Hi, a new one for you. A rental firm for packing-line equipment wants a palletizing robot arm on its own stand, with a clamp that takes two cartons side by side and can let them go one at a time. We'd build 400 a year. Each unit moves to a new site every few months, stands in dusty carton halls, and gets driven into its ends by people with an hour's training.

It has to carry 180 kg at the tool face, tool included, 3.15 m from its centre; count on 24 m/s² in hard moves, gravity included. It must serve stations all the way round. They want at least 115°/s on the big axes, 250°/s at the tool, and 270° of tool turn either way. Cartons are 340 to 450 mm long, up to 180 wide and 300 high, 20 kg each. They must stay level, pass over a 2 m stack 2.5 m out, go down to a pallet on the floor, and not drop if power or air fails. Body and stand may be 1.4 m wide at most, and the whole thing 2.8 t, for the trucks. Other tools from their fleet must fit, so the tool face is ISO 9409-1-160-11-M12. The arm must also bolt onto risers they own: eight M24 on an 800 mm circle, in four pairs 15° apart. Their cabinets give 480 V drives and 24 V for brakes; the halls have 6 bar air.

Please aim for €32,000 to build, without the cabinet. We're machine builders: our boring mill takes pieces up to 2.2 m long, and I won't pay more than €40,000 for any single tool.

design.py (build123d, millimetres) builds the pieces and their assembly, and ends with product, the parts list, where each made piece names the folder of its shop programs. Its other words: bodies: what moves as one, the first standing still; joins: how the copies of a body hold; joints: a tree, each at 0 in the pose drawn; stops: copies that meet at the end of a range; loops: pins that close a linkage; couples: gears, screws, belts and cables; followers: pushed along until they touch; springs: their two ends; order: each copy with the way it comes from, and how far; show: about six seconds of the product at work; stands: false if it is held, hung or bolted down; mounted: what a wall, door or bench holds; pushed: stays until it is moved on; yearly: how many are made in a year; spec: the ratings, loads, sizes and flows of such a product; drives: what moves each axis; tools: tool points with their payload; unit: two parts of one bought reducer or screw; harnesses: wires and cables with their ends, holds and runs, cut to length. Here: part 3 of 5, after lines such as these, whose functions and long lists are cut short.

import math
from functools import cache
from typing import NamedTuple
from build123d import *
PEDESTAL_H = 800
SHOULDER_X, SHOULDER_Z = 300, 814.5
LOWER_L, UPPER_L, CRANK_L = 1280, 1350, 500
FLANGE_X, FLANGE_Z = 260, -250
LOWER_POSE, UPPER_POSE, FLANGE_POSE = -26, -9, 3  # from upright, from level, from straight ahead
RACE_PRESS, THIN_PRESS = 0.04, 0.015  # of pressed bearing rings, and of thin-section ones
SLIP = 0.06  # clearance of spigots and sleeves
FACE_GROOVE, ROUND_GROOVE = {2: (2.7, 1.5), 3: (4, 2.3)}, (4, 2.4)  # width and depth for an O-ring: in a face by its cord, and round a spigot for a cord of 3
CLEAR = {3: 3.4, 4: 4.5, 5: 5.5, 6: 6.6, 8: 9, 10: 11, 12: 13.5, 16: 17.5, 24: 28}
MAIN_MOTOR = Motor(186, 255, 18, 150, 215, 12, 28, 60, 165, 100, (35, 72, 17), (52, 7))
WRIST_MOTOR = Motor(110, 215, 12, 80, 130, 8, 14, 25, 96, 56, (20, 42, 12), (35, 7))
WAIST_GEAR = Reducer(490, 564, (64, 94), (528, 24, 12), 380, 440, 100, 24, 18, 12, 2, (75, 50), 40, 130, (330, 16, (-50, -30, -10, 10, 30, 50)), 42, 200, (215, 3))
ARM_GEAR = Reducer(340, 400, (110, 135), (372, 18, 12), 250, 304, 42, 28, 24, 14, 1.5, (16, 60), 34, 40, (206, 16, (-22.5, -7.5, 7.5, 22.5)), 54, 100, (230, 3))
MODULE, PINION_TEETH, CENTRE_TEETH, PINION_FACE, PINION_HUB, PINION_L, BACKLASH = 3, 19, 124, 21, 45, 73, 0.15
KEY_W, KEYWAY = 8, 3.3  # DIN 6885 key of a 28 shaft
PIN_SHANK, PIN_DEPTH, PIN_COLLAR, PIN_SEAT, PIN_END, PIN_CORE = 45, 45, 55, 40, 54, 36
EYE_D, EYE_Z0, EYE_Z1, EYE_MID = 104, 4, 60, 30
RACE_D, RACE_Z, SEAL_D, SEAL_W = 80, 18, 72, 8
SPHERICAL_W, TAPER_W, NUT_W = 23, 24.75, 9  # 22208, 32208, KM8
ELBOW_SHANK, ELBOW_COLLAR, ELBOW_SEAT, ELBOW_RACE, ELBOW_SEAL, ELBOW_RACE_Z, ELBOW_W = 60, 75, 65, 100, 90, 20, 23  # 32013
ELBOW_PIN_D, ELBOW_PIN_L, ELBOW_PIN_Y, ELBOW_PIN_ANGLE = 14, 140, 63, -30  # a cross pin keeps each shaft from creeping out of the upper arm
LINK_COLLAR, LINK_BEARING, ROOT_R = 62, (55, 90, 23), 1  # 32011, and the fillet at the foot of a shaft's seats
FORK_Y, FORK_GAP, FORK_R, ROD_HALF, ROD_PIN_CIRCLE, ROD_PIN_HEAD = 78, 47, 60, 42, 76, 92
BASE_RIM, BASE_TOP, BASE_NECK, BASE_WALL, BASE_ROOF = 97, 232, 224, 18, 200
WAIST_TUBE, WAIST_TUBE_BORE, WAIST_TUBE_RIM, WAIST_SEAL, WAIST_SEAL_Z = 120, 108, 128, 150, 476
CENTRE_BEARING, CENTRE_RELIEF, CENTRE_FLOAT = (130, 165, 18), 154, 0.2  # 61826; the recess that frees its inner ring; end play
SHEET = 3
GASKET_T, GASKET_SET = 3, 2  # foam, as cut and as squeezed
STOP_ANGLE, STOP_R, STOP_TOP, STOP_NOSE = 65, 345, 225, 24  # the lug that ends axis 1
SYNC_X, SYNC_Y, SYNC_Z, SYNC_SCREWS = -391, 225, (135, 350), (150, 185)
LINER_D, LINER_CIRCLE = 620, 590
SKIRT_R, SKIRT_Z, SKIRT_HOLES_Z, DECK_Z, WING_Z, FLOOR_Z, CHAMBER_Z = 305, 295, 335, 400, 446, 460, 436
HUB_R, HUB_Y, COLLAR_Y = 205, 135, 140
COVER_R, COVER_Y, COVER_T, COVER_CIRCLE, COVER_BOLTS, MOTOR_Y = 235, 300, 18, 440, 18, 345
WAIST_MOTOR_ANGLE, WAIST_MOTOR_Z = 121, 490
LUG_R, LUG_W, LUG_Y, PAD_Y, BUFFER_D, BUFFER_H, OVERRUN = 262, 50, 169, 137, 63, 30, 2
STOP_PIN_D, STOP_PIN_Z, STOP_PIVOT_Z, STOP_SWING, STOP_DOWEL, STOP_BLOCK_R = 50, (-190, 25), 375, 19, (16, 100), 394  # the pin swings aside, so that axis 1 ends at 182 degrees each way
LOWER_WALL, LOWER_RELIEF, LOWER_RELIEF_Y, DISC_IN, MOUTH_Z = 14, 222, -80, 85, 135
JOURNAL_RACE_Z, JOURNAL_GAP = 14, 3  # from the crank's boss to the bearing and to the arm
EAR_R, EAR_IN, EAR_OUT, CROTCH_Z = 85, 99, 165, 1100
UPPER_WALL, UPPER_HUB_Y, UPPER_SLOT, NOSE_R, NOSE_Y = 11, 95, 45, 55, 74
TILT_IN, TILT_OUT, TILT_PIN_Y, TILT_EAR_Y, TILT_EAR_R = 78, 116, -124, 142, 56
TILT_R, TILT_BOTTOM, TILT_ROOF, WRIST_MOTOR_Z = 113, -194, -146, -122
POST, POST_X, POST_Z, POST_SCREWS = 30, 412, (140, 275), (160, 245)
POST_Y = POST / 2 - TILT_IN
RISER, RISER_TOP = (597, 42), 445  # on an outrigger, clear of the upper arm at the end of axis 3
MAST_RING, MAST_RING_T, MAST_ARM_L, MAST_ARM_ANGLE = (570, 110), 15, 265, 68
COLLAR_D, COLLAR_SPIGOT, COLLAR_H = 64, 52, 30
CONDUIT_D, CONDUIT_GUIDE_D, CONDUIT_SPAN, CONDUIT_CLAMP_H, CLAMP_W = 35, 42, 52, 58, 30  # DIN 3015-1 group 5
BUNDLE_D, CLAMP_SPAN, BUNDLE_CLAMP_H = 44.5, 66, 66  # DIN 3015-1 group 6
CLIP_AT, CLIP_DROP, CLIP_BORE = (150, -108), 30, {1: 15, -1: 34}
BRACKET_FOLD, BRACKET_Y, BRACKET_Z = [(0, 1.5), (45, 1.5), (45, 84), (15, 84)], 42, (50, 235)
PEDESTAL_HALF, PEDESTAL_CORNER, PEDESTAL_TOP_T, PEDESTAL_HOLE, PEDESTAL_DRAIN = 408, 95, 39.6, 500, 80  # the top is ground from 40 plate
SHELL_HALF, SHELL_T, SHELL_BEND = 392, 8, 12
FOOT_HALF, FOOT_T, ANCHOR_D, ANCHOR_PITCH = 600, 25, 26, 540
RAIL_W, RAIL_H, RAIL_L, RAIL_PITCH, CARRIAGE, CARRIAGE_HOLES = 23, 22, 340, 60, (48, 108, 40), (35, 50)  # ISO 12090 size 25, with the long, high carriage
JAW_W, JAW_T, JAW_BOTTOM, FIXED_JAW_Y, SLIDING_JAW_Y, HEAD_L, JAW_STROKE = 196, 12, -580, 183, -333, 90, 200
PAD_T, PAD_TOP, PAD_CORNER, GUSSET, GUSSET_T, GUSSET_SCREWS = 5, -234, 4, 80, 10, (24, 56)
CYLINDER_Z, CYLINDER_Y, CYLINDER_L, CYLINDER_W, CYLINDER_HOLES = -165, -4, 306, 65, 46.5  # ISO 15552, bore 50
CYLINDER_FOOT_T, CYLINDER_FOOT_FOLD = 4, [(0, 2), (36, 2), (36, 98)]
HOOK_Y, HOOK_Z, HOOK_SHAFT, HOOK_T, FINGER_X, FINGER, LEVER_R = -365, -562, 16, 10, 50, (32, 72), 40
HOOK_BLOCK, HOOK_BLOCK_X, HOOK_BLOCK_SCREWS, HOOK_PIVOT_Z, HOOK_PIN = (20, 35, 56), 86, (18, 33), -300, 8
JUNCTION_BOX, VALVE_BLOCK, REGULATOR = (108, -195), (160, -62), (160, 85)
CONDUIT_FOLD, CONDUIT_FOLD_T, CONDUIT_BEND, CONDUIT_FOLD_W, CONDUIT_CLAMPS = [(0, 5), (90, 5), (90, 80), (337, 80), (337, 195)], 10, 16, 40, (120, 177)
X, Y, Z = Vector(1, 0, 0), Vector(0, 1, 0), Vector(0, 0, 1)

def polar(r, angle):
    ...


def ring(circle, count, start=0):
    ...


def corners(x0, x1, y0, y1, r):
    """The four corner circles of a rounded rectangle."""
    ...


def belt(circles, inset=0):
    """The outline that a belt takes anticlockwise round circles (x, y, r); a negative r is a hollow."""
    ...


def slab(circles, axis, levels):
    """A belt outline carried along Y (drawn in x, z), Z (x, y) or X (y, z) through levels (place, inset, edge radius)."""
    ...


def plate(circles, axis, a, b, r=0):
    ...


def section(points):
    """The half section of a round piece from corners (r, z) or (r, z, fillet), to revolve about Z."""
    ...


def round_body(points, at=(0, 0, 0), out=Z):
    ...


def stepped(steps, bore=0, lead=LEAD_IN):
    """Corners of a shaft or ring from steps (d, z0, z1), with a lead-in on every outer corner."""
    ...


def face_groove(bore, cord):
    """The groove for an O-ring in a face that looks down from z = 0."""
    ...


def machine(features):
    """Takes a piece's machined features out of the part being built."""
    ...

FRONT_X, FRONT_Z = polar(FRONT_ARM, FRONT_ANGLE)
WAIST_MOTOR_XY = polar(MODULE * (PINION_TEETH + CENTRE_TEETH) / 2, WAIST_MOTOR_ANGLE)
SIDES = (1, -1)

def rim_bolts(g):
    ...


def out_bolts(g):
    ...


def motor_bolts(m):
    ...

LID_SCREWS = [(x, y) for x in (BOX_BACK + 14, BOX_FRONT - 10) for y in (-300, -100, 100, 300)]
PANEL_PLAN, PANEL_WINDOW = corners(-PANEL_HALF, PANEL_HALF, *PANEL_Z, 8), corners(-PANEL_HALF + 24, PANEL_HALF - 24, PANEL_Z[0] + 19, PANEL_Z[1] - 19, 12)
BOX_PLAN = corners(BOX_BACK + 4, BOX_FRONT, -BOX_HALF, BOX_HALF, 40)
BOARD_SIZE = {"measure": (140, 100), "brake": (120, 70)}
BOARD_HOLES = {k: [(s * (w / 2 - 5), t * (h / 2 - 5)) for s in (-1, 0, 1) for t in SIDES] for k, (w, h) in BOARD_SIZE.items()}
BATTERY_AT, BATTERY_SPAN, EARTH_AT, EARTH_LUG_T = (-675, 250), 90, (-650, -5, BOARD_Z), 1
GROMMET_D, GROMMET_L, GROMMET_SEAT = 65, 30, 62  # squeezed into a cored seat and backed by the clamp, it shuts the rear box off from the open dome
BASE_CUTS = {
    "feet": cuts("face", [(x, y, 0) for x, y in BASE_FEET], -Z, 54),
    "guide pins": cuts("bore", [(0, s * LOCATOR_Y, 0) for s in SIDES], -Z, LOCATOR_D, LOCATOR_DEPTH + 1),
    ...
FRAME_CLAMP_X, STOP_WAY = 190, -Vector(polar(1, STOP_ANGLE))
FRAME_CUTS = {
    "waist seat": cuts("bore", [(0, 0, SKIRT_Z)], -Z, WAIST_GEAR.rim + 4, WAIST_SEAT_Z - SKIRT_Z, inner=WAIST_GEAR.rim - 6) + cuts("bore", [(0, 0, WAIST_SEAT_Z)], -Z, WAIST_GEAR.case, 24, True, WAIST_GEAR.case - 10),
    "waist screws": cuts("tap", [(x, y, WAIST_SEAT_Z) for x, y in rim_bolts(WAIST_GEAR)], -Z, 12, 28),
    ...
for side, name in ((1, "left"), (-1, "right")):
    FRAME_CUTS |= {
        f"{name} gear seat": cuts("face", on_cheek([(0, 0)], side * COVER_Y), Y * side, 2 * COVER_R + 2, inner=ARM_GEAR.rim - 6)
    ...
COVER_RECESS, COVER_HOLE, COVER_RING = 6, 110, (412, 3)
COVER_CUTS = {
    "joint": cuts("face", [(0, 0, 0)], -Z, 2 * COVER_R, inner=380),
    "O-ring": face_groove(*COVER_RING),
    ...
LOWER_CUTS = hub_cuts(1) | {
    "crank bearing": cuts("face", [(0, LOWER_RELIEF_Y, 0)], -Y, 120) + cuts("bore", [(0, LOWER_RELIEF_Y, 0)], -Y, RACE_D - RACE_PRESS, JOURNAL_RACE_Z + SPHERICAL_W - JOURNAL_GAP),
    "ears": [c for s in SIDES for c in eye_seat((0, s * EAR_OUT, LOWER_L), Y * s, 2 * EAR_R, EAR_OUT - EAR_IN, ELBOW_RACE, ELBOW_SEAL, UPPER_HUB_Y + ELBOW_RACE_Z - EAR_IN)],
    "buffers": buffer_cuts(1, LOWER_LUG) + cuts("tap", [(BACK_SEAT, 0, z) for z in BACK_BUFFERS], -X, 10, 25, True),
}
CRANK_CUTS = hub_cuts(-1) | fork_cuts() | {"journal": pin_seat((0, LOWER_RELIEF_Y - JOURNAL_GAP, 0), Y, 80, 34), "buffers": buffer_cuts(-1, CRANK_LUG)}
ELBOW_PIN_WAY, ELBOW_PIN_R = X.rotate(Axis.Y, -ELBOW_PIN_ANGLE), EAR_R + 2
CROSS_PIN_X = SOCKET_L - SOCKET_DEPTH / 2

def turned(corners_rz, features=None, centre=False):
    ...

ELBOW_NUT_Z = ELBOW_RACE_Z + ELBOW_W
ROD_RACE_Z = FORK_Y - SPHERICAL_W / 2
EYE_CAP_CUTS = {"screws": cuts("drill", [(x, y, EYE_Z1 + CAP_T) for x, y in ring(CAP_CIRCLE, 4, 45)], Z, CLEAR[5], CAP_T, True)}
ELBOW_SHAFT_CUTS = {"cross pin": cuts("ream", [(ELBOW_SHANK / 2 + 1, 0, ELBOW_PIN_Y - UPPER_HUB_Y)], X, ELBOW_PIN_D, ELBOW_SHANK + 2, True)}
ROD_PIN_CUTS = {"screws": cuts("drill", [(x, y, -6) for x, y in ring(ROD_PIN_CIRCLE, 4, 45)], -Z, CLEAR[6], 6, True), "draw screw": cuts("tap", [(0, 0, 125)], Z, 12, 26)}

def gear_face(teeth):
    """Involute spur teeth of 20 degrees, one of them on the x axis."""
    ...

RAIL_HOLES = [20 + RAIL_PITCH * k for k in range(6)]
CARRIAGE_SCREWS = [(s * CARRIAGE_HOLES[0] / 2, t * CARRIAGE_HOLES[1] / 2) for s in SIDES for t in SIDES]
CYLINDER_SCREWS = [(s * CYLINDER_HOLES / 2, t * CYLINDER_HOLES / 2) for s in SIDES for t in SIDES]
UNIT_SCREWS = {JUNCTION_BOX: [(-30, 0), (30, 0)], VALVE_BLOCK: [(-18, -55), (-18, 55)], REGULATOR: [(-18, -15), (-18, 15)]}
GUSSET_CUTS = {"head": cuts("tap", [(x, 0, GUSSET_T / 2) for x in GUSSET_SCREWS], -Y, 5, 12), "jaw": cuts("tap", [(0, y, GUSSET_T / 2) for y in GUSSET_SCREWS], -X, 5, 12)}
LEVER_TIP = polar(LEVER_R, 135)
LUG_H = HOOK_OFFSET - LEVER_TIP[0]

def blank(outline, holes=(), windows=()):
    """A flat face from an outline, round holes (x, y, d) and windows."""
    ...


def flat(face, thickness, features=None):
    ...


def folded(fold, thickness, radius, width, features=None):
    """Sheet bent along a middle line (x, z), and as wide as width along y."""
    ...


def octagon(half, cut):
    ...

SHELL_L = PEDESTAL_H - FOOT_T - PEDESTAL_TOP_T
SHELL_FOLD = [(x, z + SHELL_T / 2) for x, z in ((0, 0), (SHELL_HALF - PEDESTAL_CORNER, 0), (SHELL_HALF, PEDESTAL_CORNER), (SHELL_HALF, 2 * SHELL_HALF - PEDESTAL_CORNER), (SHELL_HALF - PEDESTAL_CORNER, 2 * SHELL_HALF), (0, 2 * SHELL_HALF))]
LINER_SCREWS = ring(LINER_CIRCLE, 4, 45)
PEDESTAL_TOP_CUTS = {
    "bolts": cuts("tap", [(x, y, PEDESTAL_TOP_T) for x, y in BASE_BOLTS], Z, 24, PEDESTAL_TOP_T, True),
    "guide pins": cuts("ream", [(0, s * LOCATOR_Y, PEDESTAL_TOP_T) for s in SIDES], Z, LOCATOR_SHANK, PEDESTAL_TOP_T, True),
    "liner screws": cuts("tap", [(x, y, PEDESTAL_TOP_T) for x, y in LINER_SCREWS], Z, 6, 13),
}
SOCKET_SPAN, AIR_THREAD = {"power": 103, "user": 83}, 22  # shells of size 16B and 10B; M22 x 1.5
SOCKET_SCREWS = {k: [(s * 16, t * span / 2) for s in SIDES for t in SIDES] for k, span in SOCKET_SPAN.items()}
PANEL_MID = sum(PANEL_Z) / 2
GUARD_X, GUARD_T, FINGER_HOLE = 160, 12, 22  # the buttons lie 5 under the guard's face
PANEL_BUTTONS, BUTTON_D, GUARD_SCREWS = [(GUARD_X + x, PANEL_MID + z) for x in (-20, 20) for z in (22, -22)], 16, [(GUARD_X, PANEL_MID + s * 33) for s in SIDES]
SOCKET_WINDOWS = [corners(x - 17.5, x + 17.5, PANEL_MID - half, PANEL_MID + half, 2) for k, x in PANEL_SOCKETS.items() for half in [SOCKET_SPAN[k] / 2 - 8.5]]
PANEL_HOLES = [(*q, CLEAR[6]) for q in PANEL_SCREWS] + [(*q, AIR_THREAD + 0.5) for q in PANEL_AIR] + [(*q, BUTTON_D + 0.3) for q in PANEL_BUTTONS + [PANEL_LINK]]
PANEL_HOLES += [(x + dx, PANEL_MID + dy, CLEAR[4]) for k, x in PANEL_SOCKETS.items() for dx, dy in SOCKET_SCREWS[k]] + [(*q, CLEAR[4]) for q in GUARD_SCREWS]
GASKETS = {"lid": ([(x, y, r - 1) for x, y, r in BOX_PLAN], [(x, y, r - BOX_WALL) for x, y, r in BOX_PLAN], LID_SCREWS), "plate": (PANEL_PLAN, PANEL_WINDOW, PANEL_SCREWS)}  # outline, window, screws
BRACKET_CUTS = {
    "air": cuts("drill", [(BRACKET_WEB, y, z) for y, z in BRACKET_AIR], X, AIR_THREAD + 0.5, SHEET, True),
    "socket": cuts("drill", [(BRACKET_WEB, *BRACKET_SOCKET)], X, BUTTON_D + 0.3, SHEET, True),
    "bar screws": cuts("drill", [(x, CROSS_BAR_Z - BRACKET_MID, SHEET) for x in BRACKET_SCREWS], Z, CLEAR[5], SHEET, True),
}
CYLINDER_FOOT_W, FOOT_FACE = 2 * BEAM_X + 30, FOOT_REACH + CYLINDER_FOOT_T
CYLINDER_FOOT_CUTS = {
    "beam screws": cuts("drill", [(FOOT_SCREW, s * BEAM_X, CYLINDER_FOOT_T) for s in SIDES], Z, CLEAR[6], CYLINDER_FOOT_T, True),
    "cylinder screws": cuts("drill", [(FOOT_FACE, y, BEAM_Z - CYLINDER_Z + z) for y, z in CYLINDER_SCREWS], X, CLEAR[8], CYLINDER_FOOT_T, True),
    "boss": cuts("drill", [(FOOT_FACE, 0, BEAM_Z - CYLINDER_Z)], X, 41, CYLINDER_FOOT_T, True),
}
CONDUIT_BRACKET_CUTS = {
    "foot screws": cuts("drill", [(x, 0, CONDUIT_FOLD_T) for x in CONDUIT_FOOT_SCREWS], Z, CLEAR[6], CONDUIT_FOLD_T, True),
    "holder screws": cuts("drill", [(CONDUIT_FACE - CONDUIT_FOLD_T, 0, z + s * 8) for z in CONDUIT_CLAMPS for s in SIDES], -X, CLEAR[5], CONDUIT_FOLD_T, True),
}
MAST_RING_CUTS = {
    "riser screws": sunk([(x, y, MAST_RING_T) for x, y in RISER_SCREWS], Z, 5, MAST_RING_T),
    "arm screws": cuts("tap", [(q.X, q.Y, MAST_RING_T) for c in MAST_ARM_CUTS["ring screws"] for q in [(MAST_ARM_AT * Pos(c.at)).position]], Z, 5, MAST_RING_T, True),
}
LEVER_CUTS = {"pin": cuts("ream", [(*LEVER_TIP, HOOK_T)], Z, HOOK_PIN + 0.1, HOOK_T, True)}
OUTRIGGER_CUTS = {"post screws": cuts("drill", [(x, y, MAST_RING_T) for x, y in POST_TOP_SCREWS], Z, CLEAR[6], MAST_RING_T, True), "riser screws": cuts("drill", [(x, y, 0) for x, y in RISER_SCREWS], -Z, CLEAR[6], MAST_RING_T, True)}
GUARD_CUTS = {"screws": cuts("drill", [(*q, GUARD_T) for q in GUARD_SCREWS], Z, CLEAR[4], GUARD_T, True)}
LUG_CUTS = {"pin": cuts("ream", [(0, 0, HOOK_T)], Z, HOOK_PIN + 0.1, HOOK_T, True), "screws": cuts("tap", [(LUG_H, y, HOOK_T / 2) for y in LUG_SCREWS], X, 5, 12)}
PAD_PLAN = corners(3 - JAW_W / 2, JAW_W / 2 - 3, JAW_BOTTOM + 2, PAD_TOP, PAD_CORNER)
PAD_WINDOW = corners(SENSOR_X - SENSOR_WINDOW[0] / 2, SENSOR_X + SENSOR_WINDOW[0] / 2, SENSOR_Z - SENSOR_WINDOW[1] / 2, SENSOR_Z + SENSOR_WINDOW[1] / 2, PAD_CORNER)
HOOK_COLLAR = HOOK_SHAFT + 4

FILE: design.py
BLANKS = {
    "pedestal foot": lambda: blank(belt(corners(-FOOT_HALF, FOOT_HALF, -FOOT_HALF, FOOT_HALF, 30)), [(x * ANCHOR_PITCH, y * ANCHOR_PITCH, ANCHOR_D if x or y else PEDESTAL_HOLE) for x in (-1, 0, 1) for y in (-1, 0, 1)]),
    "pedestal top": lambda: blank(belt([(x, y, 15) for x, y in octagon(PEDESTAL_HALF - 15, PEDESTAL_CORNER)]), [(0, 0, PEDESTAL_DRAIN)]),
    "base lid": lambda: blank(belt(BOX_PLAN, 1), [(x, y, CLEAR[6]) for x, y in LID_SCREWS]),
    "connector plate": lambda: blank(belt(PANEL_PLAN), PANEL_HOLES, SOCKET_WINDOWS),
    "button guard": lambda: blank(belt(corners(GUARD_X - 42, GUARD_X + 42, PANEL_MID - 44, PANEL_MID + 44, 8)), [(*q, FINGER_HOLE) for q in PANEL_BUTTONS]),
    "loop liner": lambda: blank(belt([(x, y, LINER_D / 2 - 40) for x, y in ring(80, 4, 45)]), [(0, 0, PEDESTAL_DRAIN), *((x, y, CLEAR[6]) for x, y in LINER_SCREWS)]),
    "sync plate": lambda: blank(Wire.make_polygon([(-25, SYNC_Z[0]), (25, SYNC_Z[0]), *((x, SYNC_Z[1] - dz) for x, dz in ((10, 0), (3, 0), (0, 6), (-3, 0), (-10, 0), (-48, 30), (-48, 55), (-32, 70)))]), [(0, z, CLEAR[6]) for z in SYNC_SCREWS]),
    "gusset": lambda: blank(Wire.make_polygon([(0, 0), (GUSSET, 0), (GUSSET, 8), (8, GUSSET), (0, GUSSET)])),
    "jaw pad": lambda: blank(belt(PAD_PLAN), windows=[PAD_WINDOW]),
    "hook finger": lambda: blank(belt([(0, 0, 18), (-FINGER[0] + 3, 0, 10), (-FINGER[0], -FINGER[1], 5), (-21, -19, -4)]), [(0, 0, HOOK_COLLAR + 0.3)]),
    "hook lever": lambda: blank(belt([(0, 0, 18), (*LEVER_TIP, 10)]), [(0, 0, HOOK_COLLAR + 0.3)]),
    "cylinder lug": lambda: blank(belt([(LUG_H - 2, -22, 2), (LUG_H - 2, 22, 2), (LUG_H - 21, 19, 4), (0, 0, 10), (LUG_H - 21, -19, 4)])),
    "mast outrigger": lambda: blank(belt([(POST_X - 10, POST_Y - 9, 5), (POST_X + 20, POST_Y - 9, 5), (*RISER, 22), (POST_X - 10, POST_Y + 14, 5)])),
    "mast ring": lambda: blank(belt([(*RISER, 22), (RISER[0] + 36, RISER[1] + 72, 16), (*MAST_RING, 42)]), [(*MAST_RING, COLLAR_SPIGOT + 0.3)]),
}


def make_pedestal_foot():
    return flat(BLANKS["pedestal foot"](), FOOT_T)


def make_pedestal_top():
    return flat(BLANKS["pedestal top"](), PEDESTAL_TOP_T, PEDESTAL_TOP_CUTS)


def make_base_lid():
    return flat(BLANKS["base lid"](), SHEET)


def make_connector_plate():
    return flat(BLANKS["connector plate"](), SHEET)


def make_button_guard():
    return flat(BLANKS["button guard"](), GUARD_T, GUARD_CUTS)


def make_loop_liner():
    return flat(BLANKS["loop liner"](), SHEET)


def make_sync_plate():
    return flat(BLANKS["sync plate"](), SHEET)


def gasket(outline, window, screws):
    return flat(blank(belt(outline), [(x, y, CLEAR[6]) for x, y in screws], [window]), GASKET_T)


def make_lid_gasket():
    return gasket(*GASKETS["lid"])


def make_plate_gasket():
    return gasket(*GASKETS["plate"])


def make_gusset():
    return flat(BLANKS["gusset"](), GUSSET_T, GUSSET_CUTS)


def make_jaw_pad():
    return flat(BLANKS["jaw pad"](), PAD_T)


def make_hook_finger():
    return flat(BLANKS["hook finger"](), HOOK_T)


def make_hook_lever():
    return flat(BLANKS["hook lever"](), HOOK_T, LEVER_CUTS)


def make_cylinder_lug():
    return flat(BLANKS["cylinder lug"](), HOOK_T, LUG_CUTS)


def make_mast_outrigger():
    return flat(BLANKS["mast outrigger"](), MAST_RING_T, OUTRIGGER_CUTS)


def make_mast_ring():
    return flat(BLANKS["mast ring"](), MAST_RING_T, MAST_RING_CUTS)


def make_pedestal_shell():
    return folded(SHELL_FOLD, SHELL_T, SHELL_BEND, SHELL_L)


def make_connector_bracket():
    return folded(BRACKET_FOLD, SHEET, SHEET + 1, BRACKET_Z[1] - BRACKET_Z[0], BRACKET_CUTS)


def make_cylinder_foot():
    return folded(CYLINDER_FOOT_FOLD, CYLINDER_FOOT_T, CYLINDER_FOOT_T + 1, CYLINDER_FOOT_W, CYLINDER_FOOT_CUTS)


def make_conduit_bracket():
    return folded(CONDUIT_FOLD, CONDUIT_FOLD_T, CONDUIT_BEND, CONDUIT_FOLD_W, CONDUIT_BRACKET_CUTS)


BOARD_T, RESOLVER_SOCKETS = 1.6, (-18, 8, 41, 58)
BRAKE_AMPS, MOTOR_AMPS = {1: 1, 2: 1, 3: 1, 4: 0.5}, {1: 16, 2: 16, 3: 16, 4: 3.5}  # in steady work at the full load


def board(kind):
    w, h = BOARD_SIZE[kind]
    return flat(blank(Wire.make_rect(w, h), [(x, y, 3.2) for x, y in BOARD_HOLES[kind]]), BOARD_T)


def make_measurement_board():
    return board("measure")


def make_brake_board():
    return board("brake")


# ======== Bought parts, drawn simply to their catalogue sizes
def tube(bore, outside, z0, z1):
    return round_body(stepped([(outside, z0, z1)], bore, 0))


def pegs(points, d, z0, z1):
    return [Pos(x, y) * tube(0, d, z0, z1) for x, y in points]


def round_groove(d, z):
    width, depth = ROUND_GROOVE
    return tube(d - 2 * depth, d, z - width / 2, z + width / 2)


def make_screw(d, length):
    """ISO 4762."""
    head, key = {3: (5.5, 2.5), 4: (7, 3), 5: (8.5, 4), 6: (10, 5), 8: (13, 6), 10: (16, 8), 12: (18, 10), 16: (24, 14)}[d]
    with BuildPart() as p:
        revolve(section([(0, -length), (d * 0.42, -length), (d / 2, d * 0.08 - length), (d / 2, 0), (head / 2, 0), (head / 2, d * 0.9), (head / 2 - d * 0.1, d), (0, d)]), Axis.Z)
        with BuildSketch(Plane.XY.offset(d)):
            RegularPolygon(key / 2, 6, major_radius=False)
        extrude(amount=-0.55 * d, mode=Mode.SUBTRACT)
    return p.part


def make_hex(flats, height, shank=0, length=0, bore=0, neck=None):
    """A hexagon on z = 0, with a shank below it and a neck (d, height) above: bolts, nuts, plugs and fittings."""
    with BuildPart() as p:
        with BuildSketch():
            RegularPolygon(flats / 2, 6, major_radius=False)
        extrude(amount=height)
        if shank:
            add(tube(0, shank, -length, 0))
        if neck:
            add(tube(0, neck[0], height, height + neck[1]))
        if bore:
            Hole(bore / 2)
    return p.part


def make_ring(bore, outside, width):
    return turned(stepped([(outside, 0, width)], bore, 0))


def make_dowel(d, length):
    return turned(stepped([(d, 0, length)], lead=d / 10))


def make_spring_pin(d, length):
    """ISO 8752, as driven in."""
    with BuildPart() as p:
        revolve(section(stepped([(d, 0, length)], 0.625 * d, d / 16)), Axis.Z)
        Box(d, 0.8, length, align=(Align.MIN, Align.CENTER, Align.MIN), mode=Mode.SUBTRACT)
    return p.part


def make_pipe_plug(d, length, key):
    """DIN 906: its taper thread seals, and it lies flush."""
    with BuildPart() as p:
        revolve(section(stepped([(d, -length, 0)], lead=0.5)), Axis.Z)
        with BuildSketch():
            RegularPolygon(key / 2, 6, major_radius=False)
        extrude(amount=-length / 2, mode=Mode.SUBTRACT)
    return p.part


CLEVIS_W, CLIP_GROOVE, CLIP_Z, E_CLIP_T = 24, 6, 24.3, 0.7


def make_clevis_pin():
    return turned(stepped([(12, -2, 0), (HOOK_PIN - 0.02, 0, CLIP_Z), (CLIP_GROOVE, CLIP_Z, CLIP_Z + E_CLIP_T + 0.05), (HOOK_PIN - 0.02, CLIP_Z + E_CLIP_T + 0.05, 28)], lead=0))


def make_e_clip():
    """DIN 6799; it opens toward x."""
    with BuildPart() as p:
        add(tube(CLIP_GROOVE, 2 * CLIP_GROOVE, 0, E_CLIP_T))
        Box(CLIP_GROOVE, 5.26, E_CLIP_T, align=(Align.MIN, Align.CENTER, Align.MIN), mode=Mode.SUBTRACT)
    return p.part


def make_o_ring(bore, cord):
    with BuildPart() as p:
        Torus((bore + cord) / 2, cord / 2)
    return p.part


def make_lip_seal(bore, outside, width):
    a, b = bore / 2, outside / 2
    return turned([(a, 0), (b, 0), (b, width), (b - 2, width), (b - 2, 2.5), (a + 2, 2.5), (a + 2, width - 1), (a, width - 1)])


def make_end_cover():
    return turned([(0, 7), (RACE_D / 2 - 3, 7), (RACE_D / 2 - 3, 0), (RACE_D / 2, 0), (RACE_D / 2, 10), (0, 10)])


def make_lock_nut(d, outside, width):
    """DIN 981."""
    with BuildPart() as p:
        revolve(section([(d / 2, 0), (outside / 2 - 4, 0), (outside / 2, 2.5), (outside / 2, width), (d / 2, width)]), Axis.Z)
        with PolarLocations(outside / 2, 4):
            Box(5, 6, 2 * width + 2, mode=Mode.SUBTRACT)
    return p.part


def make_race(bore, outside, width, kind, outer):
    """One ring of a bearing; the inner one carries the envelope of the rollers or balls."""
    across = lambda share: bore / 2 + share * (outside - bore) / 2 + 0.05 * outer
    track = [(across(share), width * z) for share, z in {"spherical": ((0.7, 0.08), (0.8, 0.5), (0.7, 0.92)), "taper": ((0.55, 0.08), (0.82, 0.92)), "ball": ((0.6, 0.2), (0.78, 0.5), (0.6, 0.8))}[kind]]
    if outer:
        return turned([(track[0][0], 0), *stepped([(outside, 0, width)])[:-2], (track[-1][0], width), *track[::-1]])
    return turned([(bore / 2, 1), (bore / 2 + 1, 0), (across(0.32), 0), (across(0.32), track[0][1]), *track, (across(0.32), track[-1][1]), (across(0.32), width), (bore / 2 + 1, width), (bore / 2, width - 1)])


MOTOR_SPIGOT_H, MOTOR_RING_Z, MOTOR_SEAM = 8, -4.2, 0.78
OUTLET = {MAIN_MOTOR: (10, 62, 46), WRIST_MOTOR: (72, 78, 44)}  # how far the connector box stands out, its width and length


def make_motor_housing(m):
    half, (_, race, width) = m.square / 2, m.bearing
    with BuildPart() as p:
        add(plate(corners(-half, half, -half, half, m.square * 0.11), Z, 0, MOTOR_SEAM * m.length))
        with PolarLocations(0, 4, 45):
            add(plate([(m.circle / 2, 0, m.screw + 1), (m.circle / 2 + 30, -28, 10), (m.circle / 2 + 30, 28, 10)], Z, m.flange, m.length), mode=Mode.SUBTRACT)
        add(tube(0, m.spigot - SLIP, -MOTOR_SPIGOT_H, 0))
        add([round_groove(m.spigot, MOTOR_RING_Z), *pegs(motor_bolts(m), CLEAR[m.screw], 0, m.flange)], mode=Mode.SUBTRACT)
        shield = 0.56 * m.length
        add(round_body(stepped([(m.seal[0], -MOTOR_SPIGOT_H, 0), (m.bearing[0] + 1, 0, 3), (race, 3, 3 + width), (m.stator, 3 + width, shield), (race, shield, shield + width), (m.stator, shield + width, m.length)], lead=0)), mode=Mode.SUBTRACT)
    return p.part


def make_motor_cover(m):
    out, wide, long = OUTLET[m]
    outline = [(x, y, 8) for x, y in octagon(m.square / 2 - 8, m.square - 16 - (m.circle / 2 - m.screw * 0.8 - 8) * math.sqrt(2))]
    with BuildPart() as p:
        add(slab(outline, Z, [(MOTOR_SEAM * m.length, 0, 1.5), (m.length, 1, 6)]))
        add(plate(corners(-wide / 2, wide / 2, m.length - long, m.length - 4, 6), X, m.square / 2 - 6, m.square / 2 + out, 3))
        add(slab(outline, Z, [(MOTOR_SEAM * m.length, 4, 0), (m.length - 5, 5, 0)]), mode=Mode.SUBTRACT)
        heads = [(s * (m.square / 2 - 12), t * m.square / 4) for s in SIDES for t in SIDES]
        add([Pos(*q) * tube(7, 10, m.length - 3, m.length) for q in heads] + pegs(heads, 3, m.length - 2, m.length), mode=Mode.SUBTRACT)  # its four sunk screws
    return p.part


def make_motor_stator(m):
    a, b, (z0, z1, z2, z3) = m.rotor / 2 + 0.7, m.stator / 2, (k * m.length for k in (0.11, 0.17, 0.48, 0.54))
    with BuildPart() as p:
        revolve(section([(a, z1), (a + 3, z1), (a + 3, z0, 4), (b - 5, z0, 4), (b - 5, z1), (b, z1), (b, z2), (b - 5, z2), (b - 5, z3, 4), (a + 3, z3, 4), (a + 3, z2), (a, z2)]), Axis.Z)
    return p.part


def motor_key(m):
    """Width of the shaft's key, how far it reaches from the axis, and the size of the screw in the shaft's end."""
    return (KEY_W, m.shaft / 2 + 3, 8) if m is MAIN_MOTOR else (5, m.shaft / 2 + 2, 5)


def make_motor_rotor(m):
    """Shaft and key, magnet pack, brake disc and resolver rotor."""
    d, (key, reach, screw), z = m.bearing[0] - SLIP, motor_key(m), [k * m.length for k in (0.17, 0.48, 0.68, 0.7, 0.84, 0.91)]
    with BuildPart() as p:
        revolve(section(stepped([(m.shaft - 0.02, -m.shaft_l, -MOTOR_SPIGOT_H), (d, -MOTOR_SPIGOT_H, 3.1 + m.bearing[2]), (d + 7, 3.1 + m.bearing[2], z[0]), (m.rotor, *z[:2]), (d + 7, z[1], 0.56 * m.length - 0.1),
                                 (d, 0.56 * m.length - 0.1, z[2]), (m.rotor, *z[2:4]), (d - 5, *z[3:5]), (d, *z[4:])], lead=0)), Axis.Z)
        with Locations((0, 0, 3 - m.shaft_l)):
            Box(reach, key - 0.04, m.shaft_l - MOTOR_SPIGOT_H - 4, align=(Align.MIN, Align.CENTER, Align.MIN))
        add(tube(0, screw, -m.shaft_l, 20 - m.shaft_l), mode=Mode.SUBTRACT)
    return p.part


def make_ball_bearing(bore, outside, width):
    """Two rings and the row of balls, as one piece."""
    depth = (outside - bore) / 2
    with BuildPart() as p:
        add([tube(bore, bore + 0.6 * depth, 0, width), tube(outside - 0.6 * depth, outside, 0, width)])
        with Locations((0, 0, width / 2)):
            Torus((bore + outside) / 4, 0.3 * depth)
    return p.part


def make_motor_brake(m):
    """Pressure plate, armature and coil body, round the rotor's disc."""
    a, b, disc, z = m.bearing[0] / 2 + 6, m.stator / 2 - 9, m.rotor / 2 + 1, m.length
    return turned([(m.bearing[1] / 2 - 3, 0.56 * z + m.bearing[2]), (b, 0.56 * z + m.bearing[2]), (b, 0.82 * z), (a, 0.82 * z), (a, 0.7 * z + 0.2), (disc, 0.7 * z + 0.2), (disc, 0.68 * z - 0.2), (m.bearing[1] / 2 - 3, 0.68 * z - 0.2)])


def make_resolver(m):
    return turned(stepped([(m.bearing[0] + 40, 0.82 * m.length, 0.84 * m.length), (m.bearing[0] + 26, 0.84 * m.length, 0.92 * m.length)], m.bearing[0] + 0.6, 0))


def eccentricity(g):
    return g.ring / 160


def make_gear_case(g):
    """The ring with its pins and mounting flange."""
    z0, z1 = min(g.rim_z[0], g.foot - g.race - 8), max(g.top, g.rim_z[1])
    with BuildPart() as p:
        add([tube(g.ring, g.case - SLIP, z0, z1), tube(g.ring, g.rim, *g.rim_z)])
        add(pegs(ring(g.ring, g.pins, 3), g.ring / g.pins, g.foot + 1, g.top - g.race - 1))
        add(pegs(rim_bolts(g), CLEAR[g.rim_bolts[2]], *g.rim_z), mode=Mode.SUBTRACT)
        add(round_groove(g.case, g.seal_z), mode=Mode.SUBTRACT)
        if g is WAIST_GEAR:
            add(pegs(rim_bolts(g), 20, g.rim_z[0], g.rim_z[0] + 12), mode=Mode.SUBTRACT)
    return p.part


def gear_posts(g, z0, z1, grow=0):
    spread = 29 + math.degrees(grow / (0.35 * g.carrier))
    post = Solid.revolve(section(stepped([(0.95 * g.carrier + 2 * grow, z0, z1)], 0.7 * g.carrier - 2 * grow, 0)), 2 * spread, Axis.Z)
    return [Rot(0, 0, a - spread) * post for a in (60, 180, 300)]


def make_gear_carrier(g):
    """The output flange, three posts through the discs, and the hold flange."""
    size = g.out_bolts[1]
    with BuildPart() as p:
        add([tube(g.hollow, g.pilot - SLIP, -5, 0), tube(g.hollow, g.carrier - 0.1, 0, g.foot), tube(g.hollow, g.carrier - 0.1, g.top - g.race, g.top), *gear_posts(g, g.foot, g.top - g.race)])
        add([tube(g.hollow, g.carrier + 6, g.foot - g.race - 1, g.foot - g.race - 0.05), tube(g.carrier - 4, g.carrier + 6, g.top + 0.05, g.top + 1.5), tube(g.carrier - 4, g.carrier - 0.1, g.top, g.top + 1)])
        if g is WAIST_GEAR:
            revolve(section([(g.hollow / 2, 0), (BASE_NECK - 1, 0), (BASE_NECK + 22, 60), (g.hollow / 2, 60)]), Axis.Z)
            seat = g.top - CENTRE_BEARING[2]
            add([tube(0, CENTRE_BEARING[1], seat, g.top), tube(0, CENTRE_RELIEF, seat - 2, seat)], mode=Mode.SUBTRACT)
        add(pegs(ring(g.crank_circle, 3), g.crank, g.foot - g.race * 0.6, g.top), mode=Mode.SUBTRACT)
        add(pegs(out_bolts(g), CLEAR[size], 0, g.top) if g is ARM_GEAR else pegs(out_bolts(g), size, 0, 2.2 * size), mode=Mode.SUBTRACT)
        machine({"O-ring": face_groove(*g.face_ring)})
    return p.part


def make_gear_disc(g):
    """One lobe fewer than there are pins; the lobes are drawn clear of them."""
    e, pin = eccentricity(g), g.ring / g.pins
    tip = g.ring - pin - 2 * e - 1
    with BuildPart() as p:
        add(tube(g.hollow + 4 * e, tip, 0, g.disc))
        add([*pegs(ring(tip + 1.4 * pin, g.pins - 1, 5), 2.6 * pin, 0, g.disc), *pegs(ring(g.crank_circle, 3), 1.35 * g.crank, 0, g.disc), *gear_posts(g, 0, g.disc, 2 * e)], mode=Mode.SUBTRACT)
    return p.part


def make_gear_crank(g):
    """An eccentric shaft with its spur wheel, whose teeth aren't drawn."""
    e = eccentricity(g)
    with BuildPart() as p:
        add([tube(0, g.crank, g.foot - g.race * 0.6, g.top + 2), tube(0, g.crank_circle - g.sun - 0.6, g.top + 2, g.top + 2 + g.planet)])
        add([Pos(s * e, 0) * tube(0, 1.35 * g.crank, z, z + g.disc) for s, z in zip(SIDES, (g.foot + 1, g.foot + 2 + g.disc))])
    return p.part


GEAR_END = {MAIN_MOTOR: (68, 88), WRIST_MOTOR: (28, 39)}  # from the motor's face to the end of an input gear's hub, and of its teeth


def make_input_gear(g, m):
    """Drawn on the motor's shaft; the teeth lie beyond its end."""
    (key, reach, screw), (hub, end) = motor_key(m), GEAR_END[m]
    with BuildPart() as p:
        revolve(section(stepped([(g.sun, -end, -hub), (m.shaft + 12, -hub, -MOTOR_SPIGOT_H)], CLEAR[screw], 0.5)), Axis.Z)
        add(tube(0, m.shaft, -m.shaft_l - 0.5, 0), mode=Mode.SUBTRACT)
        Box(reach + 0.3, key, m.shaft_l - 2, align=(Align.MIN, Align.CENTER, Align.MAX), mode=Mode.SUBTRACT)
    return p.part


CARRIER_TOP = BASE_TOP + WAIST_GEAR.top
CENTRE_GEAR_Z = CARRIER_TOP + WAIST_GEAR.planet + 4


def make_centre_gear():
    """It runs between two bearings, one in the frame and one in the reducer's carrier."""
    bore, _, width = CENTRE_BEARING
    shoulder = CARRIER_TOP + CENTRE_FLOAT
    with BuildPart() as p:
        extrude(Pos(0, 0, CENTRE_GEAR_Z) * gear_face(CENTRE_TEETH), PINION_FACE - 3, dir=Z)
        add(round_body(stepped([(bore - 0.02, CARRIER_TOP - width + 1, shoulder), (bore + 10, shoulder, CARRIER_TOP + 2), (WAIST_GEAR.sun, CARRIER_TOP + 2, CENTRE_GEAR_Z + 1),
                                (bore + 10, CENTRE_GEAR_Z + 1, CHAMBER_Z), (bore + THIN_PRESS, CHAMBER_Z, CHAMBER_Z + width)], lead=0)))
        add(tube(0, WAIST_TUBE + 2, BASE_TOP, FLOOR_Z), mode=Mode.SUBTRACT)
    return p.part


def make_buffer():
    return turned([(0, -16), (5, -16), (5, 0), (BUFFER_D / 2, 0), (BUFFER_D / 2 - 2, BUFFER_H, 4), (0, BUFFER_H)])


def make_clamp(bore, span, height):
    """A two-screw block clamp; the bundle runs along its y."""
    # Its two halves are drawn as one piece
    with BuildPart() as p:
        add(plate(corners(-span / 2 - 9, span / 2 + 9, -CLAMP_W / 2, CLAMP_W / 2, 5), Z, 0, height))
        add([round_body(stepped([(bore, -CLAMP_W, CLAMP_W)]), (0, 0, height / 2), Y), *pegs([(s * span / 2, 0) for s in SIDES], CLEAR[6], 0, height)], mode=Mode.SUBTRACT)
    return p.part


def make_harness_grommet():
    # Its two halves are drawn as one piece
    return turned(stepped([(GROMMET_D, 0, GROMMET_L)], BUNDLE_D, 3))


CLIP_T, HOLDER_H = 2, 32


def make_p_clip(bore):
    """DIN 3016; the bundle runs along its y."""
    centre = (CLIP_DROP, 0, bore / 2 + CLIP_T + 0.5)
    with BuildPart() as p:
        add([plate(corners(-9, CLIP_DROP + 2, -9, 9, 2), Z, 0, CLIP_T), round_body(stepped([(bore + 2 * CLIP_T, -10, 10)], bore, 0.5), centre, Y)])
        Hole(CLEAR[6] / 2)
    return p.part


def make_conduit_holder():
    with BuildPart() as p:
        add(plate([(-12, 3, 3), (12, 3, 3), (0, HOLDER_H, CONDUIT_D / 2 + 6)], Y, -CLAMP_W / 2, CLAMP_W / 2))
        add([round_body(stepped([(CONDUIT_D, -CLAMP_W, CLAMP_W)]), (0, 0, HOLDER_H), Y), *pegs([(0, s * 8) for s in SIDES], 5, 0, 12)], mode=Mode.SUBTRACT)
    return p.part


SOCKET_H, SOCKET_BACK = 28, 14


def make_heavy_socket(kind):
    half = SOCKET_SPAN[kind] / 2
    with BuildPart() as p:
        add([plate(corners(-21.5, 21.5, -half - 5, half + 5, 4), Z, 0, 4), plate(corners(-21.5, 21.5, 5 - half, half - 5, 4), Z, 4, SOCKET_H), plate(corners(-17, 17, 9.5 - half, half - 9.5, 3), Z, -SOCKET_BACK, 0)])
        add(pegs(SOCKET_SCREWS[kind], CLEAR[4], 0, 4), mode=Mode.SUBTRACT)
    return p.part


def make_panel_part(head, height, length):
    """A round socket or push button with an M16 x 1 barrel."""
    return turned(stepped([(BUTTON_D, -length, 0), (head, 0, 3), (head - 8, 3, height)], lead=0.5))


def make_battery():
    with BuildPart() as p:
        add([plate(corners(-9, 9, -BATTERY_SPAN / 2 - 6, BATTERY_SPAN / 2 + 6, 3), Z, 0, BOARD_T), plate(corners(-18, 18, -36, 36, 5), Z, 0, 36)])
        add(pegs([(0, s * BATTERY_SPAN / 2) for s in SIDES], CLEAR[3], 0, 2), mode=Mode.SUBTRACT)
    return p.part


def rail_section(grow):
    half = [(RAIL_W / 2 + grow, 0), (RAIL_W / 2 + grow, 10), (RAIL_W / 2 - 3 + grow, 14), (RAIL_W / 2 + grow, 18), (RAIL_W / 2 + grow, RAIL_H + grow)]
    return section(half + [(-x, z) for x, z in half[::-1]])


def make_rail():
    with BuildPart() as p:
        extrude(rail_section(0), RAIL_L, dir=Y)
        add([peg for d, z in ((7, 0), (11, RAIL_H - 9)) for peg in pegs([(0, y) for y in RAIL_HOLES], d, z, RAIL_H)], mode=Mode.SUBTRACT)
    return p.part


def make_carriage():
    w, length, h = CARRIAGE
    with BuildPart() as p:
        add(plate(corners(-w / 2, w / 2, 5.5, h, 1.5), Y, -length / 2, length / 2))
        extrude(rail_section(0.05), length, dir=Y, both=True, mode=Mode.SUBTRACT)
        add(pegs(CARRIAGE_SCREWS, 6, h - 9, h), mode=Mode.SUBTRACT)
    return p.part


CYLINDER_CAP = (CYLINDER_L - JAW_STROKE - 30) / 2
CLAMP_PORTS, HOOK_PORTS = [(0, 42, -26), (0, 42, 26 - CYLINDER_L)], [(0, 30, 30), (0, 42, 122)]  # mouths of the elbow fittings
CLAMP_SWITCH, HOOK_SWITCH = (0, 31, -70), (0, -25, 42)  # where the lead leaves the switch that reports "open"
CLAMP_ROD_L = CYLINDER_Y - SLIDING_JAW_Y
HOOK_CYLINDER_L, HOOK_STROKE = HOOK_PIVOT_Z - HOOK_Z - LEVER_TIP[1], 56


def end_switch(x, y, z):
    return plate(corners(x - 4, x + 4, y - 3, y + 5, 1), Z, z, z + 28)


def make_clamp_cylinder():
    half = CYLINDER_W / 2
    with BuildPart() as p:
        add([plate(corners(-half, half, -half, half, 6), Z, z, z + CYLINDER_CAP) for z in (-CYLINDER_L, -CYLINDER_CAP)])
        add([plate([q for a in range(45, 360, 90) for q in ((*polar(33, a), 8), (*polar(48, a + 45), -20))], Z, CYLINDER_CAP - CYLINDER_L, -CYLINDER_CAP), tube(0, 40, 0, 24)])
        add([plate(corners(x - 6, x + 6, half - 1, y + 6, 3), Z, z, z + 14 * s) for s, (x, y, z) in zip(SIDES, CLAMP_PORTS)])
        add(end_switch(*CLAMP_SWITCH))
        add([tube(0, 50, CYLINDER_CAP - CYLINDER_L, -CYLINDER_CAP), tube(0, 20.1, -CYLINDER_CAP, 24), *pegs(CYLINDER_SCREWS, 8, -16, 0), *pegs(CYLINDER_SCREWS, 8, -CYLINDER_L, 16 - CYLINDER_L)], mode=Mode.SUBTRACT)
    return p.part


def make_clamp_piston():
    return turned(stepped([(49.9, -CYLINDER_CAP - 30, -CYLINDER_CAP), (20, -CYLINDER_CAP, CLAMP_ROD_L), (16, CLAMP_ROD_L, CLAMP_ROD_L + 26)], lead=0))


def clevis(z, way, slot):
    """A fork whose pin lies along x at z; its slot reaches on along way."""
    fork = plate(corners(-8, 8, z - way * 10, z + way * (slot + 7), 4), X, -CLEVIS_W / 2, CLEVIS_W / 2)
    return fork - [plate(corners(-20, 20, z - way * 20, z + way * slot, 1), X, -HOOK_T / 2 - 0.3, HOOK_T / 2 + 0.3), round_body(stepped([(HOOK_PIN, -20, 20)]), (0, 0, z), X)]


def make_hook_cylinder():
    with BuildPart() as p:
        add(clevis(0, 1, 19))
        add([round_body(stepped([(46, 25, 40), (42, 40, 118), (46, 118, 138), (30, 138, 148)], lead=0.5)), end_switch(*HOOK_SWITCH)])
        add([plate(corners(x - 5, x + 5, 19, y + 5, 3), Z, z, z + 12) for x, y, z in HOOK_PORTS])
        add([tube(0, 40, 46, 62 + HOOK_STROKE), tube(0, 14.1, 100, 150)], mode=Mode.SUBTRACT)
    return p.part


def make_hook_piston():
    with BuildPart() as p:
        add([round_body(stepped([(39.9, 46, 62), (14, 62, HOOK_CYLINDER_L - 35)], lead=0)), clevis(HOOK_CYLINDER_L, -1, 32)])
    return p.part


def make_junction_box():
    with BuildPart() as p:
        add([plate(corners(-52, 52, -42, 42, 6), Z, 0, 72), slab(corners(-53, 53, -43, 43, 7), Z, [(72, 0, 0), (90, 1, 3)])])
        add(pegs(UNIT_SCREWS[JUNCTION_BOX], 5, 0, 12), mode=Mode.SUBTRACT)
    return p.part


def make_valve_block():
    with BuildPart() as p:
        add(plate(corners(-30, 35, -72, 72, 3), Z, 0, 38))
        add([plate(corners(-26, 34, y - 9, y + 9, 2), Z, 38, 56) for y in (-36, -12, 12, 36)])  # pilot check plates
        add([plate(corners(-28, 38, y - 10, y + 10, 2), Z, 56, 82) for y in (-36, -12, 12, 36)])
        add([plate(corners(-22, 8, y - 8, y + 8, 2), Z, 82, 112) for y in (-36, -12, 12, 36)])
        add(pegs(UNIT_SCREWS[VALVE_BLOCK], 5, 0, 12), mode=Mode.SUBTRACT)
    return p.part


def make_regulator():
    with BuildPart() as p:
        add([plate(corners(-26, 26, -26, 26, 5), Z, 0, 55), round_body(stepped([(36, 55, 95)], lead=3)), round_body(stepped([(42, 25, 40)]), (0, 0, 30), X)])
        add([round_body(stepped([(20, 25, 50)]), (0, 10, 42), -X), plate(corners(-15, 5, 20, 50, 3), Y, 25, 56)])  # non-return valve and pressure switch
        add(pegs(UNIT_SCREWS[REGULATOR], 5, 0, 12), mode=Mode.SUBTRACT)
    return p.part


# ======== Where everything stands, and the order in which it goes together
# Every screw, nut, buffer stud and lock nut goes in with medium thread locker; the screws of the reducers are class 12.9.
FORWARD, LEFT = -Y, X  # the robot's directions in the product's frame
AT_BASE = Pos(0, 0, PEDESTAL_H) * Rot(0, 0, -90)
AT_SHOULDER = AT_BASE * Pos(SHOULDER_X, 0, SHOULDER_Z)
AT_LOWER, AT_CRANK = AT_SHOULDER * Rot(0, LOWER_POSE, 0), AT_SHOULDER * Rot(0, UPPER_POSE, 0)
AT_ELBOW = AT_LOWER * Pos(0, 0, LOWER_L) * Rot(0, -LOWER_POSE, 0)
AT_UPPER = AT_ELBOW * Rot(0, UPPER_POSE, 0)
AT_WRIST = AT_UPPER * Pos(UPPER_L, 0, 0) * Rot(0, -UPPER_POSE, 0)
AT_TOOL = AT_WRIST * Pos(FLANGE_X, 0, FLANGE_Z) * Rot(0, 0, FLANGE_POSE)
FLIP = Rot(180, 0, 0)
PLACES, BODIES, JOINS = {}, {"base": []}, []
MOTOR_COPY = {2: 1, 3: 2, 1: 3}  # the main motors go on in this order


def up(z):
    return Pos(0, 0, z)


def spot(frame, *at):
    return (frame * Pos(*at)).position


def way(frame, v=Z):
    return spot(frame, v) - frame.position

def facing(frame, at, out, x):
    return frame * Plane(at, x, out).location


def over(frame, features, lift=0):
    return [frame * c.place * up(lift) for c in features if c.kind not in ("face", "spot")]


def copies(piece, body, places):
    known = PLACES.setdefault(piece, [])
    places = places if isinstance(places, list) else [places]
    names = [f"{piece}-{len(known) + k + 1}" for k in range(len(places))]
    known += places
    BODIES.setdefault(body, []).extend(names)
    return names


class Bench:
    """The steps that build one assembly."""

    def __init__(self, name=None):
        self.name, self.steps = name, []

    def step(self, names, comes, travel):
        first = not any("put" in s for s in self.steps)
        self.steps.append({"put": names} if first else {"put": names, "from": list(comes), "travel": travel})

    def put(self, piece, body, places, comes=None, travel=80, **joins):
        names = copies(piece, body, places)
        self.step(names, way(PLACES[piece][-1]) if comes is None else comes, travel)
        JOINS.extend([name, other, how] for name in names for how, others in joins.items() for other in (others if isinstance(others, list) else [others]))
        return names[0]

    def screws(self, size, length, body, places, above=10):
        self.put(f"Screw M{size}x{length}", body, places, travel=length + above)

    def unit(self, parts, comes, travel):
        names = [copies(*part) for part in parts]
        self.step(sum(names, []), comes, travel)
        return [n[0] for n in names]

    def mount(self, bench, comes, travel):
        self.steps.append({"group": bench.name, "steps": bench.steps})
        self.step(["@" + bench.name], comes, travel)


def in_groove(cord):
    return up(FACE_GROOVE[cord][1] / 2)


def fit_reducer(bench, name, g, at, case, carrier, comes):
    """A reducer gets its two O-rings on the bench, and then goes into its bore."""
    e, aside = eccentricity(g), Bench(f"reducer of the {carrier}")
    aside.unit([
        (f"{name} reducer case", case, at), (f"{name} reducer carrier", carrier, at),
        (f"{name} eccentric shaft", carrier, [at * Pos(*q) for q in ring(g.crank_circle, 3)]),
        (f"{name} cycloid disc", carrier, [at * Pos(e, 0, g.foot + 1), at * Pos(-e, 0, g.foot + 2 + g.disc)]),
        (f"{name} main bearing", case, [at * up(g.foot - g.race), at * up(g.top - g.race)]),
        (f"{name} output seal", case, at * up(g.foot - g.race - 8))] + [("Waist centre bearing", carrier, at * up(g.top - CENTRE_BEARING[2]))] * (g is WAIST_GEAR), Z, 0)
    aside.put(f"{name} case O-ring", case, at * up(g.seal_z), -comes, 120)
    aside.put(f"{name} face O-ring", carrier, at * in_groove(g.face_ring[1]), -way(at))
    bench.mount(aside, comes, 260)


def fit_motor(bench, axis, at, body):
    """A motor gets its gear and O-ring on the bench, and then goes onto its seat."""
    name, m = ("Wrist", WRIST_MOTOR) if axis == 4 else ("Main", MAIN_MOTOR)
    aside, rotor, end = Bench(f"motor {axis}"), f"rotor {axis}", -MOTOR_SPIGOT_H - PINION_L
    aside.unit([(f"{name} motor {part}", body, at) for part in ("housing", "stator", "brake", "resolver", "cover")]
               + [(f"{name} motor rotor", rotor, at * Rot(0, 0, (WAIST_MOTOR_ANGLE + 90) * (axis == 1))), (f"{name} motor bearing", body, [at * up(3), at * up(0.56 * m.length)]),
                  (f"{name} motor seal", body, at * FLIP)], Z, 0)
    aside.put(f"{name} motor O-ring", body, at * up(MOTOR_RING_Z), -way(at))
    if axis == 1:
        aside.put("Waist pinion", rotor, at * Rot(0, 0, WAIST_MOTOR_ANGLE + 90) * up(end), -way(at), 100)
        aside.put("Pinion washer", rotor, at * up(end) * FLIP)
        aside.screws(8, 40, rotor, [at * up(end - 3) * FLIP])
    else:
        aside.put("Wrist input gear" if axis == 4 else "Arm input gear", rotor, at, -way(at), 100)
        aside.screws(motor_key(m)[2], 25 if axis == 4 else 45, rotor, [at * up(-GEAR_END[m][1]) * FLIP])
    bench.mount(aside, way(at), 120 if axis < 4 else 60)
    bench.screws(m.screw, 25 if axis == 4 else 40, body, [at * Pos(x, y, m.flange) for x, y in motor_bolts(m)], above=m.length if axis == 1 else 10)


def fit_bearing(bench, kind, at, inner, outer, comes=None):
    return bench.unit([(f"Bearing {kind} inner ring", inner, at), (f"Bearing {kind} outer ring", outer, at)], way(at) if comes is None else comes, 220 if kind == 32013 else 60)


def close_eye(bench, at, pin, eye):
    """Bearing, lock nut and cap of a rod's eye, once this hangs on its pin."""
    fit_bearing(bench, 22208, at * up(RACE_Z), pin, eye)
    bench.put("Lock nut KM8", pin, at * up(RACE_Z + SPHERICAL_W), travel=30)
    bench.put("Eye cap", eye, at, travel=30)
    bench.screws(5, 16, eye, over(at, EYE_CAP_CUTS["screws"]))


def seal_eye(bench, at, body, eye):
    bench.put("Seal 55x72", body, at * up(EYE_Z0 + 3), -way(at), 20, press=eye)


def levelling_rod(body, tube_piece, eyes):
    bench, line = Bench(body), facing(eyes[0], (0, 0, EYE_MID), X, Z)
    bench.put(tube_piece, body, line)
    for at in eyes:
        eye = bench.put("Rod eye", body, at, -way(at, X), glue=tube_piece + "-1")  # retaining compound
        bench.put("Cross pin", body, at * Pos(CROSS_PIN_X, 0, 0), press=eye)
        seal_eye(bench, at, body, eye)
    return bench


LINE = Bench()

# ---- Axis 1
WAIST, AT_WAIST_GEAR = Bench("waist"), AT_BASE * up(BASE_TOP)
AT_STOP = facing(AT_BASE, STOP_WAY * STOP_R + Z * STOP_PIVOT_Z, Z, STOP_WAY)
WAIST.put("Frame", "frame", AT_BASE)
WAIST.put("Stop pin", "stop pin", AT_STOP, -Z, 130)
WAIST.put("Stop dowel", "frame", over(AT_BASE, FRAME_CUTS["stop dowel"], -STOP_DOWEL[1]), travel=110, press="Frame-1")
JOINS.append([fit_bearing(WAIST, 61826, AT_BASE * up(CHAMBER_Z), "centre gear", "frame", -Z)[1], "Frame-1", "press"])
WAIST.put("Centre gear", "centre gear", AT_BASE * Rot(0, 0, WAIST_MOTOR_ANGLE + 180 / CENTRE_TEETH), -Z, 200, press="Bearing 61826 inner ring-1")
fit_reducer(WAIST, "Waist", WAIST_GEAR, AT_WAIST_GEAR, "frame", "base", -Z)
WAIST.screws(12, 40, "frame", over(AT_BASE, FRAME_CUTS["waist screws"], 18))
WAIST.put("Base", "base", AT_BASE, -Z)
WAIST.screws(16, 60, "base", [AT_BASE * Pos(x, y, BASE_ROOF) * FLIP for x, y in out_bolts(WAIST_GEAR)])
WAIST.put("Cable tube", "base", AT_BASE, -Z, 500, press="Base-1")  # wetted with sealant
WAIST.put("Seal 120x150", "frame", AT_BASE * up(WAIST_SEAL_Z) * FLIP, Z, 30, press="Frame-1")
WAIST.put("Waist oil plug", "frame", over(AT_BASE, FRAME_CUTS["oil plugs"]), travel=20)
WAIST.put("Waist oil plug", "base", over(AT_BASE, BASE_CUTS["drain plug"]), travel=20)
WAIST.put("Sync plate", "base", facing(AT_BASE, (SYNC_X, SYNC_Y, 0), X, Y), travel=30)
WAIST.screws(6, 12, "base", over(AT_BASE, BASE_CUTS["sync screws"], SHEET))
LINE.mount(WAIST, Z, 100)
AT_MOTOR = {1: facing(AT_BASE, (*WAIST_MOTOR_XY, WAIST_MOTOR_Z), Z, Y), 4: facing(AT_WRIST, (FLANGE_X, 0, WRIST_MOTOR_Z), Z, Y)}

# ---- Axes 2 and 3
ARMS, AT_JOURNAL = Bench("lower arm and crank"), facing(AT_CRANK, (0, LOWER_RELIEF_Y - JOURNAL_GAP, 0), Y, X)
ARMS.put("Crank", "crank", AT_CRANK)
ARMS.put("Crank journal", "crank", AT_JOURNAL, press="Crank-1")
FOOT = Bench("lower arm")
FOOT.put("Lower arm", "lower arm", AT_LOWER)
JOINS.append([fit_bearing(FOOT, 22208, AT_JOURNAL * up(JOURNAL_RACE_Z), "crank", "lower arm", -LEFT)[1], "Lower arm-1", "press"])
FOOT.put("Seal 55x80", "lower arm", AT_JOURNAL * up(JOURNAL_GAP + 1), -LEFT, press="Lower arm-1")
ARMS.mount(FOOT, LEFT, 300)
for body, frame, features in (("lower arm", AT_LOWER, LOWER_CUTS), ("crank", AT_CRANK, CRANK_CUTS)):
    for place in over(frame, features["buffers"]):
        ARMS.put("Buffer", body, place, travel=30)
LINE.mount(ARMS, Z, 700)
for axis, side, name, body, frame in ((2, 1, "left", "lower arm", AT_LOWER), (3, -1, "right", "crank", AT_CRANK)):
    at = facing(frame, (0, side * HUB_Y, 0), Y * side, X)
    fit_reducer(LINE, "Arm", ARM_GEAR, at, "frame", body, LEFT * side)
    PLACES["Arm reducer case"][-1] = facing(AT_SHOULDER, (0, side * HUB_Y, 0), Y * side, X)
    LINE.screws(16, 150, body, [at * Pos(x, y, ARM_GEAR.top) for x, y in out_bolts(ARM_GEAR)])
    LINE.screws(12, 45, "frame", over(AT_BASE, FRAME_CUTS[f"{name} gear screws"], ARM_GEAR.rim_z[1] - ARM_GEAR.rim_z[0]))
    LINE.put("Dowel 10x24", "frame", over(AT_BASE, FRAME_CUTS[f"{name} cover dowels"], -15), press="Frame-1")
    cover = facing(AT_SHOULDER, (0, side * COVER_Y, 0), Y * side, -X * side)
    lid = Bench(f"{name} gear cover")
    lid.put("Gear cover", "frame", cover)
    lid.put("Cover O-ring", "frame", cover * in_groove(COVER_RING[1]), -way(cover))
    LINE.mount(lid, way(cover), 80)
    LINE.screws(12, 40, "frame", over(cover, COVER_CUTS["bolts"]))
    plugs = over(cover, COVER_CUTS["plugs"])
    LINE.put("Drain coupling", "frame", plugs.pop(4 if side > 0 else 3))
    if side < 0:  # the rear tube sweeps over the top plug as axis 2 runs into its buffer
        LINE.put("Flush oil plug", "frame", plugs.pop(0), travel=20)
    LINE.put("Oil plug", "frame", plugs)
    AT_MOTOR[axis] = facing(AT_SHOULDER, (0, side * MOTOR_Y, 0), Y * side, -Z)
    fit_motor(LINE, axis, AT_MOTOR[axis], "frame")

# ---- Elbow
ELBOW_ENDS = {s: facing(AT_UPPER, (0, s * UPPER_HUB_Y, 0), Y * s, ELBOW_PIN_WAY) for s in SIDES}
for at in ELBOW_ENDS.values():
    LINE.put("Seal 75x90", "lower arm", at * up(8), press="Lower arm-1")
LINE.put("Upper arm", "upper arm", AT_UPPER, way(AT_LOWER), 300)
for at, shaft, track in zip(ELBOW_ENDS.values(), ("Left elbow shaft", "Right elbow shaft"), (PIN_COLLAR, LINK_COLLAR)):
    LINE.put(shaft, "upper arm", at, travel=140, press="Upper arm-1")  # the press tool keeps the cross holes in line
    LINE.put("Elbow cross pin", "upper arm", over(at, ELBOW_SHAFT_CUTS["cross pin"], EAR_R - ELBOW_SHANK / 2 - ELBOW_PIN_L), travel=ELBOW_PIN_L + 10, press="Upper arm-1")
    fit_bearing(LINE, 32013, at * up(ELBOW_RACE_Z), "upper arm", "lower arm")
    LINE.put("Lock nut KM13", "upper arm", at * up(ELBOW_NUT_Z), travel=200)
    LINE.put(f"Seal {track}x{ELBOW_RACE}", "lower arm", at * up(EAR_OUT - UPPER_HUB_Y - 1) * FLIP, way(at), 200, press="Lower arm-1")

# ---- Parallel rod
ROD, AT_ROD = Bench("parallel rod"), AT_CRANK * Pos(-CRANK_L, 0, 0) * Rot(0, LOWER_POSE - UPPER_POSE, 0)
ROD_PINS = {body: facing(frame, (-CRANK_L, -FORK_Y, 0), Y, X) for body, frame in (("crank", AT_CRANK), ("upper arm", AT_UPPER))}
ROD.put("Parallel rod", "parallel rod", AT_ROD)
for body, at in ROD_PINS.items():
    ROD.put("Seal 55x72", "parallel rod", at * up(FORK_Y - ROD_HALF + 2), travel=100, press="Parallel rod-1")
    fit_bearing(ROD, 22208, at * up(ROD_RACE_Z), body, "parallel rod")
    carrier = ROD.put("Seal carrier", "parallel rod", at * up(ROD_RACE_Z + SPHERICAL_W), press="Parallel rod-1")
    ROD.put("Seal 55x72", "parallel rod", at * up(FORK_Y + ROD_HALF - 2) * FLIP, LEFT, press=carrier)
LINE.mount(ROD, way(AT_CRANK, -X), 200)
for body, at in ROD_PINS.items():
    LINE.put("Rod pin", body, at, -LEFT, 130)
    LINE.screws(6, 16, body, over(at, ROD_PIN_CUTS["screws"]))
    LINE.put("Rod sleeve", body, at)
    LINE.screws(12, 40, body, [at * up(142)])
fit_motor(LINE, 1, AT_MOTOR[1], "frame")

# ---- Wrist and axis 4
WRIST = Bench("wrist")
WRIST_ENDS = [facing(AT_WRIST, (0, s * NOSE_Y, 0), Y * s, X) for s in SIDES]
AT_FRONT_PIN = facing(AT_WRIST, (FRONT_X, TILT_PIN_Y, FRONT_Z), -Y, way(Rot(0, UPPER_POSE, 0), -X))
WRIST.put("Tilt housing", "wrist", AT_WRIST)
